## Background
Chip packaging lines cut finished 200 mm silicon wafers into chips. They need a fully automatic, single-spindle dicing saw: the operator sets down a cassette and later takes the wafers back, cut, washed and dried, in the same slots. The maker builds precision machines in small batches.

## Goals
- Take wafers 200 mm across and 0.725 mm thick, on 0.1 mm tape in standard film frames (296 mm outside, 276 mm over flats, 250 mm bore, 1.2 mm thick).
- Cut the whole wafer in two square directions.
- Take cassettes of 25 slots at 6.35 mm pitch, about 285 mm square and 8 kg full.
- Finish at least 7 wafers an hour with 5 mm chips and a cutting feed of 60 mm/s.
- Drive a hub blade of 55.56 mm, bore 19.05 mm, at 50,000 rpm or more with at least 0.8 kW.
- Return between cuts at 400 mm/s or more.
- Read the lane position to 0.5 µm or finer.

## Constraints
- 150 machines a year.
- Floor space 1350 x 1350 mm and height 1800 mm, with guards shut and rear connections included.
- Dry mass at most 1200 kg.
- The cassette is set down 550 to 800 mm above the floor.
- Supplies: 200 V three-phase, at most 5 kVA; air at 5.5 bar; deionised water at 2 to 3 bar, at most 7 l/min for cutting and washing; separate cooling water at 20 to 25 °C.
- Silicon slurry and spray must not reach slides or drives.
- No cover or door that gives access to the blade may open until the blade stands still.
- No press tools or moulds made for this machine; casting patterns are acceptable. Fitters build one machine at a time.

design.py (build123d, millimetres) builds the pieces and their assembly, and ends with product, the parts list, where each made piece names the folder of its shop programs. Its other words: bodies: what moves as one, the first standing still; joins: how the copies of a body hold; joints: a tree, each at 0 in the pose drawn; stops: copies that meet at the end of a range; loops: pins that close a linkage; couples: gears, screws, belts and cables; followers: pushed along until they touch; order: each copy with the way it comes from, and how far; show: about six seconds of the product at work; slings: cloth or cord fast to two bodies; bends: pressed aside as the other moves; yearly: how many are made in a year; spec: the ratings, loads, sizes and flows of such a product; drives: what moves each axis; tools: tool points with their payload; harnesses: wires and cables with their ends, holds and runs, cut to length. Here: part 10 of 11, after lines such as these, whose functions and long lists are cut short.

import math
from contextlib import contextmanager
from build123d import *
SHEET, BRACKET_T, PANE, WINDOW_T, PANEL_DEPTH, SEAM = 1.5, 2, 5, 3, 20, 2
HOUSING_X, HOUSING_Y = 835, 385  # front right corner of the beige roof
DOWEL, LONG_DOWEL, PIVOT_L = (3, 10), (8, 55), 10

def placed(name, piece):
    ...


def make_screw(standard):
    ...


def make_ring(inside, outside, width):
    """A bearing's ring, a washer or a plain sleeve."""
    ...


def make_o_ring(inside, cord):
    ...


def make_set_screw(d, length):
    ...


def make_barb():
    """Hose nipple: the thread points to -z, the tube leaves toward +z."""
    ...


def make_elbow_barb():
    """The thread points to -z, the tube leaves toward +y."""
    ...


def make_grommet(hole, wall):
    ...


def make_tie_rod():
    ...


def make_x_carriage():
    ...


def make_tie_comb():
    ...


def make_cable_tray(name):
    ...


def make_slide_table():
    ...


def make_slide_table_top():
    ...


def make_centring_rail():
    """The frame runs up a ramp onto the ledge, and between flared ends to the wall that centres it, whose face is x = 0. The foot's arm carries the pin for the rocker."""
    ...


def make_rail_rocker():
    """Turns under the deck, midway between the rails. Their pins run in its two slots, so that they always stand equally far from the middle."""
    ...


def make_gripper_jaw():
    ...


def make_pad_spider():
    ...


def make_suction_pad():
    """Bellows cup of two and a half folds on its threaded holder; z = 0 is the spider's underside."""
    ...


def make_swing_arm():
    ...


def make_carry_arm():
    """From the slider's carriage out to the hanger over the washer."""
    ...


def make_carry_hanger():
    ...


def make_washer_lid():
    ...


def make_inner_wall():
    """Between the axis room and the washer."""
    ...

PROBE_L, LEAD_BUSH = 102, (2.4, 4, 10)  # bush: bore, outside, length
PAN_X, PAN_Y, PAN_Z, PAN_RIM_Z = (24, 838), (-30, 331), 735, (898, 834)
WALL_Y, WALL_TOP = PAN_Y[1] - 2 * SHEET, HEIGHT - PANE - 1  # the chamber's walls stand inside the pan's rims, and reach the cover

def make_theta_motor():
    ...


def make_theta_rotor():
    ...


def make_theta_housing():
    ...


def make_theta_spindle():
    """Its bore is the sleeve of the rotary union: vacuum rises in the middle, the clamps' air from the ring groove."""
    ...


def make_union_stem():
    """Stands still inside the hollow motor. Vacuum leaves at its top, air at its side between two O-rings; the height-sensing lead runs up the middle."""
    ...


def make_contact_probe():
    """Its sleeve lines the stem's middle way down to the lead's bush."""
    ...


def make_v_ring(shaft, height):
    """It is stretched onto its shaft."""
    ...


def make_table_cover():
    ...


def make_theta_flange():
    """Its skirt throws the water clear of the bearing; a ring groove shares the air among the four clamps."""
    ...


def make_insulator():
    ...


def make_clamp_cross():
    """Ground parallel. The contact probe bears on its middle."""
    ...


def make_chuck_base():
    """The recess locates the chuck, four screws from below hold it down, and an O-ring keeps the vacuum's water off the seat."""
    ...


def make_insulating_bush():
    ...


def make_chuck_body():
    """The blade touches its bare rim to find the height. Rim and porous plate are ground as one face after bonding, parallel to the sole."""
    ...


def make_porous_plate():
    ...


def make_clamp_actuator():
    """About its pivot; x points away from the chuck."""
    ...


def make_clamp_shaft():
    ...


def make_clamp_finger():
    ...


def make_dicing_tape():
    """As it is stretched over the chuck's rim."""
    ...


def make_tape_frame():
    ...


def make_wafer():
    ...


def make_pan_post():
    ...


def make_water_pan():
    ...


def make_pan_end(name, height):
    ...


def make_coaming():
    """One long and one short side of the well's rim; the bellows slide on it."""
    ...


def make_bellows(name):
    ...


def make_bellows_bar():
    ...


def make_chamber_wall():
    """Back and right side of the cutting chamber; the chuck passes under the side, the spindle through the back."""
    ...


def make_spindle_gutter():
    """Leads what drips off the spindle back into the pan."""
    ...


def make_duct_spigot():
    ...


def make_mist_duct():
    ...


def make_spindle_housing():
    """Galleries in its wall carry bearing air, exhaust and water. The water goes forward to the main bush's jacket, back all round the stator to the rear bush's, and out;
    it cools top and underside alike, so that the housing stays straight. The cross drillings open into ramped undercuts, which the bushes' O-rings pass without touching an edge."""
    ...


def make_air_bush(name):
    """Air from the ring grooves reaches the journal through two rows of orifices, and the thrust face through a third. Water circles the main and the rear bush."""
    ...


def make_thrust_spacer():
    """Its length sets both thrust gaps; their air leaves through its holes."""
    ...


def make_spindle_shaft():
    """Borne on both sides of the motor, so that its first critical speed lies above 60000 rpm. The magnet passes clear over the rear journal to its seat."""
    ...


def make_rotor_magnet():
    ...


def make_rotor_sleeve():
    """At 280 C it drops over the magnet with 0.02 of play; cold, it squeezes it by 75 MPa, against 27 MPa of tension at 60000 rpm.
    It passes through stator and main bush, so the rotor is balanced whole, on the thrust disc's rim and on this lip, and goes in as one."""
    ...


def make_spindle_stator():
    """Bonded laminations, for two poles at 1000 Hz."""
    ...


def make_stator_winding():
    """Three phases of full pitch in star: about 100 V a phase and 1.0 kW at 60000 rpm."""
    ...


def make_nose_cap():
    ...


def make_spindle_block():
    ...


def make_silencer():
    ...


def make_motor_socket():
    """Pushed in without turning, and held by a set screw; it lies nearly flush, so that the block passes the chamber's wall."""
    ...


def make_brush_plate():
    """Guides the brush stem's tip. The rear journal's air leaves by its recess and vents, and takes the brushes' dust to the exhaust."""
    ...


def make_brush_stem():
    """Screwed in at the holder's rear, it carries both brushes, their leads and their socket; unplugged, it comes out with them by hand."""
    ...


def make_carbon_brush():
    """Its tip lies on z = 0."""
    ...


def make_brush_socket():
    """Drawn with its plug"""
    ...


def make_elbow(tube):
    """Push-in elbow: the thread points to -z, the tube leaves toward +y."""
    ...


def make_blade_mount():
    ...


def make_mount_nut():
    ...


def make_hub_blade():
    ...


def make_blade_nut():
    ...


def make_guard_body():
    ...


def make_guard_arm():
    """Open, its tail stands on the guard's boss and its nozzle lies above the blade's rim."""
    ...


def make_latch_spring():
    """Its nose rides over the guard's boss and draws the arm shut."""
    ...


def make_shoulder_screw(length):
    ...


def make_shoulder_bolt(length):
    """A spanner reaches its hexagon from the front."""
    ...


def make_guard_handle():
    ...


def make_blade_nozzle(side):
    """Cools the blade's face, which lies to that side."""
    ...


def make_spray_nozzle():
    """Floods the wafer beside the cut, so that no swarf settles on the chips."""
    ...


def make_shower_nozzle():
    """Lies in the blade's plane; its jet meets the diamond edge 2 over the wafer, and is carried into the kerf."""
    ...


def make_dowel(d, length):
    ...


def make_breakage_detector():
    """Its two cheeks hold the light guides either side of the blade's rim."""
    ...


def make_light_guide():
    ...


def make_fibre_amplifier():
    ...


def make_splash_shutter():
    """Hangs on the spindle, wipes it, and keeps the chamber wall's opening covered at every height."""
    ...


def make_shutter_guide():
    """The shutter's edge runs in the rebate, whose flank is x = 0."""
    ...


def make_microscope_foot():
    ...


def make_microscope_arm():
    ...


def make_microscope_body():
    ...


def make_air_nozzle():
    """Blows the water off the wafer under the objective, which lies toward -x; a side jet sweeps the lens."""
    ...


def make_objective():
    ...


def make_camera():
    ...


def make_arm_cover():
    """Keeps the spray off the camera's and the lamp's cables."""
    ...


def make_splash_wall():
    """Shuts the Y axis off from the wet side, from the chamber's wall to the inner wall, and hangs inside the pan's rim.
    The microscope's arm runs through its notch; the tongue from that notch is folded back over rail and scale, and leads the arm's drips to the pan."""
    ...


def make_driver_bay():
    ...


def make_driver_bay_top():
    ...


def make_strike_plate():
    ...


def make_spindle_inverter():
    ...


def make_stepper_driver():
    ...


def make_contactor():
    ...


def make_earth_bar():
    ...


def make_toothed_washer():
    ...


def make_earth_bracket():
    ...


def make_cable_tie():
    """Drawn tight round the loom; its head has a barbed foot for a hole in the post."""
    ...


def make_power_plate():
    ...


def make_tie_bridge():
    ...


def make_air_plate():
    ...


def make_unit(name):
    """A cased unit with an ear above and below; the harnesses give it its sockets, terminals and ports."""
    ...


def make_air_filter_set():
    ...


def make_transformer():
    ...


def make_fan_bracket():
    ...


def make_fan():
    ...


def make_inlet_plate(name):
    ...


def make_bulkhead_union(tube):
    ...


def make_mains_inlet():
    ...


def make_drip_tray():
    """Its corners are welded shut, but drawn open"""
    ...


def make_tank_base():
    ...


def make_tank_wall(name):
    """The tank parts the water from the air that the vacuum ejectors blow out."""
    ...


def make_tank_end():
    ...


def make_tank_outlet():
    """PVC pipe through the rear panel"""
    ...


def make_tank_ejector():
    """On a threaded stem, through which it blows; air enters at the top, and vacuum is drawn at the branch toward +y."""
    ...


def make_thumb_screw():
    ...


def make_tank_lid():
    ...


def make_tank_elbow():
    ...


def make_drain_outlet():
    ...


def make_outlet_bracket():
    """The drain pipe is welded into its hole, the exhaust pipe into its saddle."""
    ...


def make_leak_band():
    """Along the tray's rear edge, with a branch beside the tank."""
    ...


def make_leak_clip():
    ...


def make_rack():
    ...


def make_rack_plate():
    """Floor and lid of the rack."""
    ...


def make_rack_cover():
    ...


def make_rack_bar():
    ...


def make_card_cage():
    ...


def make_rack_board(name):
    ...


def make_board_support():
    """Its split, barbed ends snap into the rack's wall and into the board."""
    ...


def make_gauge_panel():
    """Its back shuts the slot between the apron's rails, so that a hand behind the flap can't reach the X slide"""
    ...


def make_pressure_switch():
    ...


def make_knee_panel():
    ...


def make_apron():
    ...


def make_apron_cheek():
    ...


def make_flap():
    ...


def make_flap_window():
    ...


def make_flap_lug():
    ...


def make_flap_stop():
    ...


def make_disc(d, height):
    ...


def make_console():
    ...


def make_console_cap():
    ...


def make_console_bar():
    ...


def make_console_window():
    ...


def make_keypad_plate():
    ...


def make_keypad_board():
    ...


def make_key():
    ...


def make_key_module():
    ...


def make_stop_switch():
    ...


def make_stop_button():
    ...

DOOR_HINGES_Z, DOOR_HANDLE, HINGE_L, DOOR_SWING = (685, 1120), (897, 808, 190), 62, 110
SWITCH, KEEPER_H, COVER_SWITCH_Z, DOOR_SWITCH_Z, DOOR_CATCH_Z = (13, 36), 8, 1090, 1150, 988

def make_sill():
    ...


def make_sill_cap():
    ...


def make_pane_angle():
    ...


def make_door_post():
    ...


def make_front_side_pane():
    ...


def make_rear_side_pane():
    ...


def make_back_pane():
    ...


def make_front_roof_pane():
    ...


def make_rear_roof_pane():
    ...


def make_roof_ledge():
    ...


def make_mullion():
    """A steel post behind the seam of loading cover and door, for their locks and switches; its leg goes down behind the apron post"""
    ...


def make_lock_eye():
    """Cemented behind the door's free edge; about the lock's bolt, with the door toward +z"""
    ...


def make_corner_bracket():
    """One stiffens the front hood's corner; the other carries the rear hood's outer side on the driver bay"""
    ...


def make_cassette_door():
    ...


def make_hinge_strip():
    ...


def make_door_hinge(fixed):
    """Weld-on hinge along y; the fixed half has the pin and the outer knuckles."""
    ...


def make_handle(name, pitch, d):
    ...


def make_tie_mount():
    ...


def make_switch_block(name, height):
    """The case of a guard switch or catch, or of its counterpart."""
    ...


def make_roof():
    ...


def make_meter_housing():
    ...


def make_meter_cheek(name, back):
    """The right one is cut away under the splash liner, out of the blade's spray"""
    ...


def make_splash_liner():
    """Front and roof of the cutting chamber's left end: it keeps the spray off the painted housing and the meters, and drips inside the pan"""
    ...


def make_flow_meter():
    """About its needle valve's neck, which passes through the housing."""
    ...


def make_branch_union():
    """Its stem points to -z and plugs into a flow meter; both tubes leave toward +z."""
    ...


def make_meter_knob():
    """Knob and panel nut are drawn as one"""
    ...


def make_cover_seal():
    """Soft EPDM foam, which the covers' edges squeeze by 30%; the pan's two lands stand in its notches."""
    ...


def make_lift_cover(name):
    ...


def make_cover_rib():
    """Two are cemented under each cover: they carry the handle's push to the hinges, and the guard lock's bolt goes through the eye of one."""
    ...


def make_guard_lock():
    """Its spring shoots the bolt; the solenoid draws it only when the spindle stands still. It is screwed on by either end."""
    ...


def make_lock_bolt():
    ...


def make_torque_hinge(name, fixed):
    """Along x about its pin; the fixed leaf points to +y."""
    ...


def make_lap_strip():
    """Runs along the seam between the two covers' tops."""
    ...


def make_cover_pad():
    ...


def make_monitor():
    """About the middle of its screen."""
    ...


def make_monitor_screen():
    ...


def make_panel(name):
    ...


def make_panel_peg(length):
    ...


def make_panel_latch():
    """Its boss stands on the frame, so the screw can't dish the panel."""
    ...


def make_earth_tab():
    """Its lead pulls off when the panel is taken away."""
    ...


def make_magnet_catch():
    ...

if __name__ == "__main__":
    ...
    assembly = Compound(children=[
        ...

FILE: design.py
        *placed("Gripper jaw", make_gripper_jaw()),  # Gripper jaw
        *placed("Slide table", make_slide_table()),  # Slide table
        *placed("Slide table top", make_slide_table_top()),  # Slide table top
        *placed("Centring rail", make_centring_rail()),  # Centring rail
        *placed("Rail rocker", make_rail_rocker()),  # Rail rocker
        *placed("Pad spider", make_pad_spider()),  # Pad spider
        *placed("Suction pad", make_suction_pad()),  # Suction pad
        *placed("Swing arm", make_swing_arm()),  # Swing arm
        *placed("Inner wall", make_inner_wall()),  # Inner wall
        *placed("Carry arm", make_carry_arm()),  # Carry arm
        *placed("Carry hanger", make_carry_hanger()),  # Carry hanger
        *placed("Washer lid", make_washer_lid()),  # Washer lid
        *placed("X carriage", make_x_carriage()),  # X carriage
        *placed("Union stem", make_union_stem()),  # Union stem
        *placed("Dowel", make_dowel(*DOWEL)),  # Dowel
        *placed("Barb 4 M5", make_barb()),  # Barb 4 M5
        *placed("O-ring 15.5x1.5", make_o_ring(15.5, 1.5)),  # O-ring 15.5x1.5
        *placed("Contact probe", make_contact_probe()),  # Contact probe
        *placed("Lead bush", make_ring(LEAD_BUSH[0], LEAD_BUSH[1] - 0.05, LEAD_BUSH[2])),  # Lead bush
        *placed("Theta motor", make_theta_motor()),  # Theta motor
        *placed("Theta rotor", make_theta_rotor()),  # Theta rotor
        *placed("Theta spindle", make_theta_spindle()),  # Theta spindle
        *placed("Theta housing", make_theta_housing()),  # Theta housing
        *placed("Bearing 6012 outer ring", make_ring(71.26, 95, 18)),  # Bearing 6012 outer ring
        *placed("Bearing 6012 inner ring", make_ring(60, 71.2, 18)),  # Bearing 6012 inner ring
        *placed("Pan post", make_pan_post()),  # Pan post
        *placed("Water pan", make_water_pan()),  # Water pan
        *placed("Coaming", make_coaming()),  # Coaming
        *placed("Pan left end", make_pan_end("Pan left end", PAN_RIM_Z[0] - PAN_Z)),  # Pan left end
        *placed("Pan right end", make_pan_end("Pan right end", PAN_RIM_Z[1] - PAN_Z)),  # Pan right end
        *placed("Cap screw M8x140", make_screw("ISO4762 M8x140")),  # Cap screw M8x140
        *placed("Table cover", make_table_cover()),  # Table cover
        *placed("Left bellows", make_bellows("Left bellows")),  # Left bellows
        *placed("Right bellows", make_bellows("Right bellows")),  # Right bellows
        *placed("Bellows bar", make_bellows_bar()),  # Bellows bar
        *placed("Sealing washer", make_ring(8.2, 16, 1)),  # Sealing washer
        *placed("O-ring 10x1.5", make_o_ring(10, 1.5)),  # O-ring 10x1.5
        *placed("O-ring 6x1.5", make_o_ring(6, 1.5)),  # O-ring 6x1.5
        *placed("O-ring 32x1.5", make_o_ring(32, 1.5)),  # O-ring 32x1.5
        *placed("V-ring", make_v_ring(70, 9.5)),  # V-ring
        *placed("Theta flange", make_theta_flange()),  # Theta flange
        *placed("Insulator", make_insulator()),  # Insulator
        *placed("Clamp cross", make_clamp_cross()),  # Clamp cross
        *placed("Clamp actuator", make_clamp_actuator()),  # Clamp actuator
        *placed("Clamp shaft", make_clamp_shaft()),  # Clamp shaft
        *placed("Chuck base", make_chuck_base()),  # Chuck base
        *placed("Insulating bush", make_insulating_bush()),  # Insulating bush
        *placed("Cap screw M5x25", make_screw("ISO4762 M5x25")),  # Cap screw M5x25
        *placed("Chuck body", make_chuck_body()),  # Chuck body
        *placed("Porous plate", make_porous_plate()),  # Porous plate
        *placed("Dicing tape", make_dicing_tape()),  # Dicing tape
        *placed("Tape frame", make_tape_frame()),  # Tape frame
        *placed("Wafer", make_wafer()),  # Wafer
        *placed("Clamp finger", make_clamp_finger()),  # Clamp finger
        *placed("Set screw M3x4", make_set_screw(3, 4)),  # Set screw M3x4
        *placed("Chamber wall", make_chamber_wall()),  # Chamber wall
        *placed("Duct spigot", make_duct_spigot()),  # Duct spigot
        *placed("Spindle gutter", make_spindle_gutter()),  # Spindle gutter
        *placed("Mist duct", make_mist_duct()),  # Mist duct
        *placed("Spindle housing", make_spindle_housing()),  # Spindle housing
        *placed("Main bush", make_air_bush("Main bush")),  # Main bush
        *placed("Rear bush", make_air_bush("Rear bush")),  # Rear bush
        *placed("Thrust spacer", make_thrust_spacer()),  # Thrust spacer
        *placed("Spindle shaft", make_spindle_shaft()),  # Spindle shaft
        *placed("Front bush", make_air_bush("Front bush")),  # Front bush
        *placed("Spindle stator", make_spindle_stator()),  # Spindle stator
        *placed("Rotor magnet", make_rotor_magnet()),  # Rotor magnet
        *placed("Rotor sleeve", make_rotor_sleeve()),  # Rotor sleeve
        *placed("Stator winding", make_stator_winding()),  # Stator winding
        *placed("O-ring 4x1", make_o_ring(4, 1)),  # O-ring 4x1
        *placed("Nose cap", make_nose_cap()),  # Nose cap
        *placed("Gallery plug", make_set_screw(4, 3)),  # Gallery plug
        *placed("Spindle block", make_spindle_block()),  # Spindle block
        *placed("Cap screw M4x50", make_screw("ISO4762 M4x50")),  # Cap screw M4x50
        *placed("Carbon brush", make_carbon_brush()),  # Carbon brush
        *placed("Brush stem", make_brush_stem()),  # Brush stem
        *placed("Brush socket", make_brush_socket()),  # Brush socket
        *placed("Brush plate", make_brush_plate()),  # Brush plate
        *placed("Thermistor", make_disc(3, 2.5)),  # Thermistor
        *placed("O-ring 38.5x1.5", make_o_ring(38.5, 1.5)),  # O-ring 38.5x1.5
        *placed("Elbow 8", make_elbow(8)),  # Elbow 8
        *placed("Elbow 6", make_elbow(6)),  # Elbow 6
        *placed("Silencer", make_silencer()),  # Silencer
        *placed("Motor socket", make_motor_socket()),  # Motor socket
        *placed("Splash shutter", make_splash_shutter()),  # Splash shutter
        *placed("Shutter guide", make_shutter_guide()),  # Shutter guide
        *placed("Guard body", make_guard_body()),  # Guard body

        *placed("Blade nozzle", make_blade_nozzle(-1)),  # Blade nozzle
        *placed("Shower nozzle", make_shower_nozzle()),  # Shower nozzle
        *placed("Spray nozzle", make_spray_nozzle()),  # Spray nozzle
        *placed("Guide post", make_dowel(4, 36)),  # Guide post
        *placed("Blade mount", make_blade_mount()),  # Blade mount
        *placed("Mount nut", make_mount_nut()),  # Mount nut
        *placed("Hub blade", make_hub_blade()),  # Hub blade
        *placed("Blade nut", make_blade_nut()),  # Blade nut
        *placed("Guard arm", make_guard_arm()),  # Guard arm
        *placed("Front nozzle", make_blade_nozzle(1)),  # Front nozzle
        *placed("Latch spring", make_latch_spring()),  # Latch spring
        *placed("Elbow barb", make_elbow_barb()),  # Elbow barb
        *placed("Guard handle", make_guard_handle()),  # Guard handle
        *placed("Drive pin", make_dowel(3, 20)),  # Drive pin
        *placed("Pivot bolt", make_shoulder_bolt(PIVOT_L)),  # Pivot bolt
        *placed("Breakage detector", make_breakage_detector()),  # Breakage detector
        *placed("Light guide", make_light_guide()),  # Light guide
        *placed("Fibre amplifier", make_fibre_amplifier()),  # Fibre amplifier
        *placed("Grommet 32x1.5", make_grommet(32, SHEET)),  # Grommet 32x1.5
        *placed("Rear tray", make_cable_tray("Rear tray")),  # Rear tray
        *placed("Bed tray", make_cable_tray("Bed tray")),  # Bed tray
        *placed("Floor tray", make_cable_tray("Floor tray")),  # Floor tray
        *placed("Tie comb", make_tie_comb()),  # Tie comb
        *placed("Tie rod", make_tie_rod()),  # Tie rod
        *placed("Tie bridge", make_tie_bridge()),  # Tie bridge
        *placed("Board support", make_board_support()),  # Board support
        *placed("Microscope arm", make_microscope_arm()),  # Microscope arm
        *placed("Microscope foot", make_microscope_foot()),  # Microscope foot
        *placed("Microscope body", make_microscope_body()),  # Microscope body
        *placed("Objective", make_objective()),  # Objective
        *placed("Air nozzle", make_air_nozzle()),  # Air nozzle
        *placed("Camera", make_camera()),  # Camera
        *placed("Arm cover", make_arm_cover()),  # Arm cover
        *placed("Splash wall", make_splash_wall()),  # Splash wall
        *placed("Driver bay", make_driver_bay()),  # Driver bay
        *placed("Driver bay top", make_driver_bay_top()),  # Driver bay top
        *placed("Earth bracket", make_earth_bracket()),  # Earth bracket
        *placed("Spindle inverter", make_spindle_inverter()),  # Spindle inverter
        *placed("Cap screw M4x8", make_screw("ISO4762 M4x8")),  # Cap screw M4x8
        *placed("Stepper driver", make_stepper_driver()),  # Stepper driver
        *placed("Contactor", make_contactor()),  # Contactor
        *placed("Earth bar", make_earth_bar()),  # Earth bar
        *placed("Toothed washer", make_toothed_washer()),  # Toothed washer
        *placed("Strike plate", make_strike_plate()),  # Strike plate
        *placed("Cable tie", make_cable_tie()),  # Cable tie
        *placed("Power plate", make_power_plate()),  # Power plate
        *placed("Main breaker", make_unit("Main breaker")),  # Main breaker
        *placed("Mains filter", make_unit("Mains filter")),  # Mains filter
        *placed("Servo amplifier", make_unit("Servo amplifier")),  # Servo amplifier
        *placed("Power supply", make_unit("Power supply")),  # Power supply
        *placed("Terminal strip", make_unit("Terminal strip")),  # Terminal strip
        *placed("Transformer", make_transformer()),  # Transformer
        *placed("Cap screw M6x12", make_screw("ISO4762 M6x12")),  # Cap screw M6x12
        *placed("Air plate", make_air_plate()),  # Air plate
        *placed("Valve manifold", make_unit("Valve manifold")),  # Valve manifold
        *placed("Ejector block", make_unit("Ejector block")),  # Ejector block
        *placed("Water valves", make_unit("Water valves")),  # Water valves
        *placed("Fan bracket", make_fan_bracket()),  # Fan bracket
        *placed("Fan", make_fan()),  # Fan
        *placed("Service plate", make_inlet_plate("Service plate")),  # Service plate
        *placed("Inlet plate", make_inlet_plate("Inlet plate")),  # Inlet plate
        *placed("Bulkhead union", make_bulkhead_union(10)),  # Bulkhead union
        *placed("Bulkhead union 8", make_bulkhead_union(8)),  # Bulkhead union 8
        *placed("Bulkhead union 6", make_bulkhead_union(6)),  # Bulkhead union 6
        *placed("Standstill monitor", make_unit("Standstill monitor")),  # Standstill monitor
        *placed("Brake resistor", make_unit("Brake resistor")),  # Brake resistor
        *placed("Mains inlet", make_mains_inlet()),  # Mains inlet
        *placed("Air filter set", make_air_filter_set()),  # Air filter set
        *placed("Drip tray", make_drip_tray()),  # Drip tray
        *placed("Leak band", make_leak_band()),  # Leak band
        *placed("Leak clip", make_leak_clip()),  # Leak clip
        *placed("Tank base", make_tank_base()),  # Tank base
        *placed("Tank wall", make_tank_wall("Tank wall")),  # Tank wall
        *placed("Tank back", make_tank_wall("Tank back")),  # Tank back
        *placed("Tank end", make_tank_end()),  # Tank end
        *placed("Tank outlet", make_tank_outlet()),  # Tank outlet
        *placed("Tank ejector", make_tank_ejector()),  # Tank ejector
        *placed("Thumb screw", make_thumb_screw()),  # Thumb screw
        *placed("Tank lid", make_tank_lid()),  # Tank lid
        *placed("Tank elbow", make_tank_elbow()),  # Tank elbow
        *placed("Outlet bracket", make_outlet_bracket()),  # Outlet bracket
        *placed("Drain outlet", make_drain_outlet()),  # Drain outlet
        *placed("Rack plate", make_rack_plate()),  # Rack plate
        *placed("Rack", make_rack()),  # Rack
        *placed("Rack bar", make_rack_bar()),  # Rack bar
        *placed("Card cage", make_card_cage()),  # Card cage
        *placed("Sensing board", make_rack_board("Sensing board")),  # Sensing board
        *placed("Valve board", make_rack_board("Valve board")),  # Valve board
        *placed("Interlock board", make_rack_board("Interlock board")),  # Interlock board
        *placed("Knee panel", make_knee_panel()),  # Knee panel
        *placed("Rack cover", make_rack_cover()),  # Rack cover
        *placed("Gauge panel", make_gauge_panel()),  # Gauge panel
        *placed("Pressure switch", make_pressure_switch()),  # Pressure switch
        *placed("Apron", make_apron()),  # Apron
        *placed("Apron cheek", make_apron_cheek()),  # Apron cheek
        *placed("Flap lug", make_flap_lug()),  # Flap lug
        *placed("Flap stop", make_flap_stop()),  # Flap stop
        *placed("Flap magnet", make_disc(10, 3)),  # Flap magnet
        *placed("Flap", make_flap()),  # Flap
        *placed("Flap window", make_flap_window()),  # Flap window
        *placed("Flap pivot", make_shoulder_screw(4)),  # Flap pivot
        *placed("Console", make_console()),  # Console
        *placed("Console cap", make_console_cap()),  # Console cap
        *placed("Console bar", make_console_bar()),  # Console bar
        *placed("Keypad board", make_keypad_board()),  # Keypad board
        *placed("White key", make_key()),  # White key
        *placed("Grey key", make_key()),  # Grey key
        *placed("Red key", make_key()),  # Red key
        *placed("Key module", make_key_module()),  # Key module
        *placed("Board spacer", make_ring(3.2, 6, 6)),  # Board spacer
        *placed("Keypad plate", make_keypad_plate()),  # Keypad plate
        *placed("Button screw M3x12", make_screw("ISO7380 M3x12")),  # Button screw M3x12
        *placed("Button screw M3x6", make_screw("ISO7380 M3x6")),  # Button screw M3x6
        *placed("Console window", make_console_window()),  # Console window
        *placed("Stop legend", make_ring(22.3, 54, 1)),  # Stop legend
        *placed("Stop switch", make_stop_switch()),  # Stop switch
        *placed("Stop button", make_stop_button()),  # Stop button
        *placed("Stop nut", make_ring(22, 29, 6)),  # Stop nut
        *placed("Pane angle", make_pane_angle()),  # Pane angle
        *placed("Door post", make_door_post()),  # Door post
        *placed("Door hinge pin", make_door_hinge(True)),  # Door hinge pin
        *placed("Door hinge eye", make_door_hinge(False)),  # Door hinge eye
        *placed("Hinge strip", make_hinge_strip()),  # Hinge strip
        *placed("Cassette door", make_cassette_door()),  # Cassette door
        *placed("Door handle", make_handle("Door handle", DOOR_HANDLE[2], 20)),  # Door handle
        *placed("Tie mount", make_tie_mount()),  # Tie mount
        *placed("Sill", make_sill()),  # Sill
        *placed("Sill cap", make_sill_cap()),  # Sill cap
        *placed("Mullion", make_mullion()),  # Mullion
        *placed("Guard switch", make_switch_block("Guard switch", SWITCH[0])),  # Guard switch
        *placed("Switch magnet", make_switch_block("Switch magnet", KEEPER_H - 2)),  # Switch magnet
        *placed("Door catch", make_switch_block("Door catch", SWITCH[0])),  # Door catch
        *placed("Door keeper", make_switch_block("Door keeper", KEEPER_H)),  # Door keeper
        *placed("Roof ledge", make_roof_ledge()),  # Roof ledge
        *placed("Front side pane", make_front_side_pane()),  # Front side pane
        *placed("Front roof pane", make_front_roof_pane()),  # Front roof pane
        *placed("Corner bracket", make_corner_bracket()),  # Corner bracket
        *placed("Rear side pane", make_rear_side_pane()),  # Rear side pane
        *placed("Back pane", make_back_pane()),  # Back pane
        *placed("Rear roof pane", make_rear_roof_pane()),  # Rear roof pane
        *placed("Roof", make_roof()),  # Roof
        *placed("Cover seal", make_cover_seal()),  # Cover seal
        *placed("Meter housing", make_meter_housing()),  # Meter housing
        *placed("Meter left cheek", make_meter_cheek("Meter left cheek", HOUSING_Y - SEAM)),  # Meter left cheek
        *placed("Meter right cheek", make_meter_cheek("Meter right cheek", WALL_Y - SEAM)),  # Meter right cheek
        *placed("Splash liner", make_splash_liner()),  # Splash liner
        *placed("Flow meter", make_flow_meter()),  # Flow meter
        *placed("Cover rib", make_cover_rib()),  # Cover rib
        *placed("Guard lock", make_guard_lock()),  # Guard lock
        *placed("Lock bolt", make_lock_bolt()),  # Lock bolt
        *placed("Lock eye", make_lock_eye()),  # Lock eye
        *placed("Meter knob", make_meter_knob()),  # Meter knob
        *placed("Branch union", make_branch_union()),  # Branch union
        *placed("Cutting cover", make_lift_cover("Cutting cover")),  # Cutting cover
        *placed("Cover handle", make_handle("Cover handle", 120, 18)),  # Cover handle
        *placed("Hinge roof leaf", make_torque_hinge("Hinge roof leaf", True)),  # Hinge roof leaf
        *placed("Hinge cover leaf", make_torque_hinge("Hinge cover leaf", False)),  # Hinge cover leaf
        *placed("Cover pad", make_cover_pad()),  # Cover pad
        *placed("Lap strip", make_lap_strip()),  # Lap strip
        *placed("Loading cover", make_lift_cover("Loading cover")),  # Loading cover
        *placed("Monitor", make_monitor()),  # Monitor
        *placed("Monitor screen", make_monitor_screen()),  # Monitor screen
        *placed("Magnet catch", make_magnet_catch()),  # Magnet catch
        *placed("Right front panel", make_panel("Right front panel")),  # Right front panel
        *placed("Panel peg", make_panel_peg(30)),  # Panel peg
        *placed("Earth tab", make_earth_tab()),  # Earth tab
        *placed("Panel latch", make_panel_latch()),  # Panel latch
        *placed("Right rear panel", make_panel("Right rear panel")),  # Right rear panel
        *placed("Front panel", make_panel("Front panel")),  # Front panel
        *placed("Driver door", make_panel("Driver door")),  # Driver door
        *placed("Left front panel", make_panel("Left front panel")),  # Left front panel
        *placed("Left rear panel", make_panel("Left rear panel")),  # Left rear panel
        *placed("Left upper panel", make_panel("Left upper panel")),  # Left upper panel
        *placed("Rear lower panel", make_panel("Rear lower panel")),  # Rear lower panel
        *placed("Rear upper panel", make_panel("Rear upper panel")),  # Rear upper panel
    ])
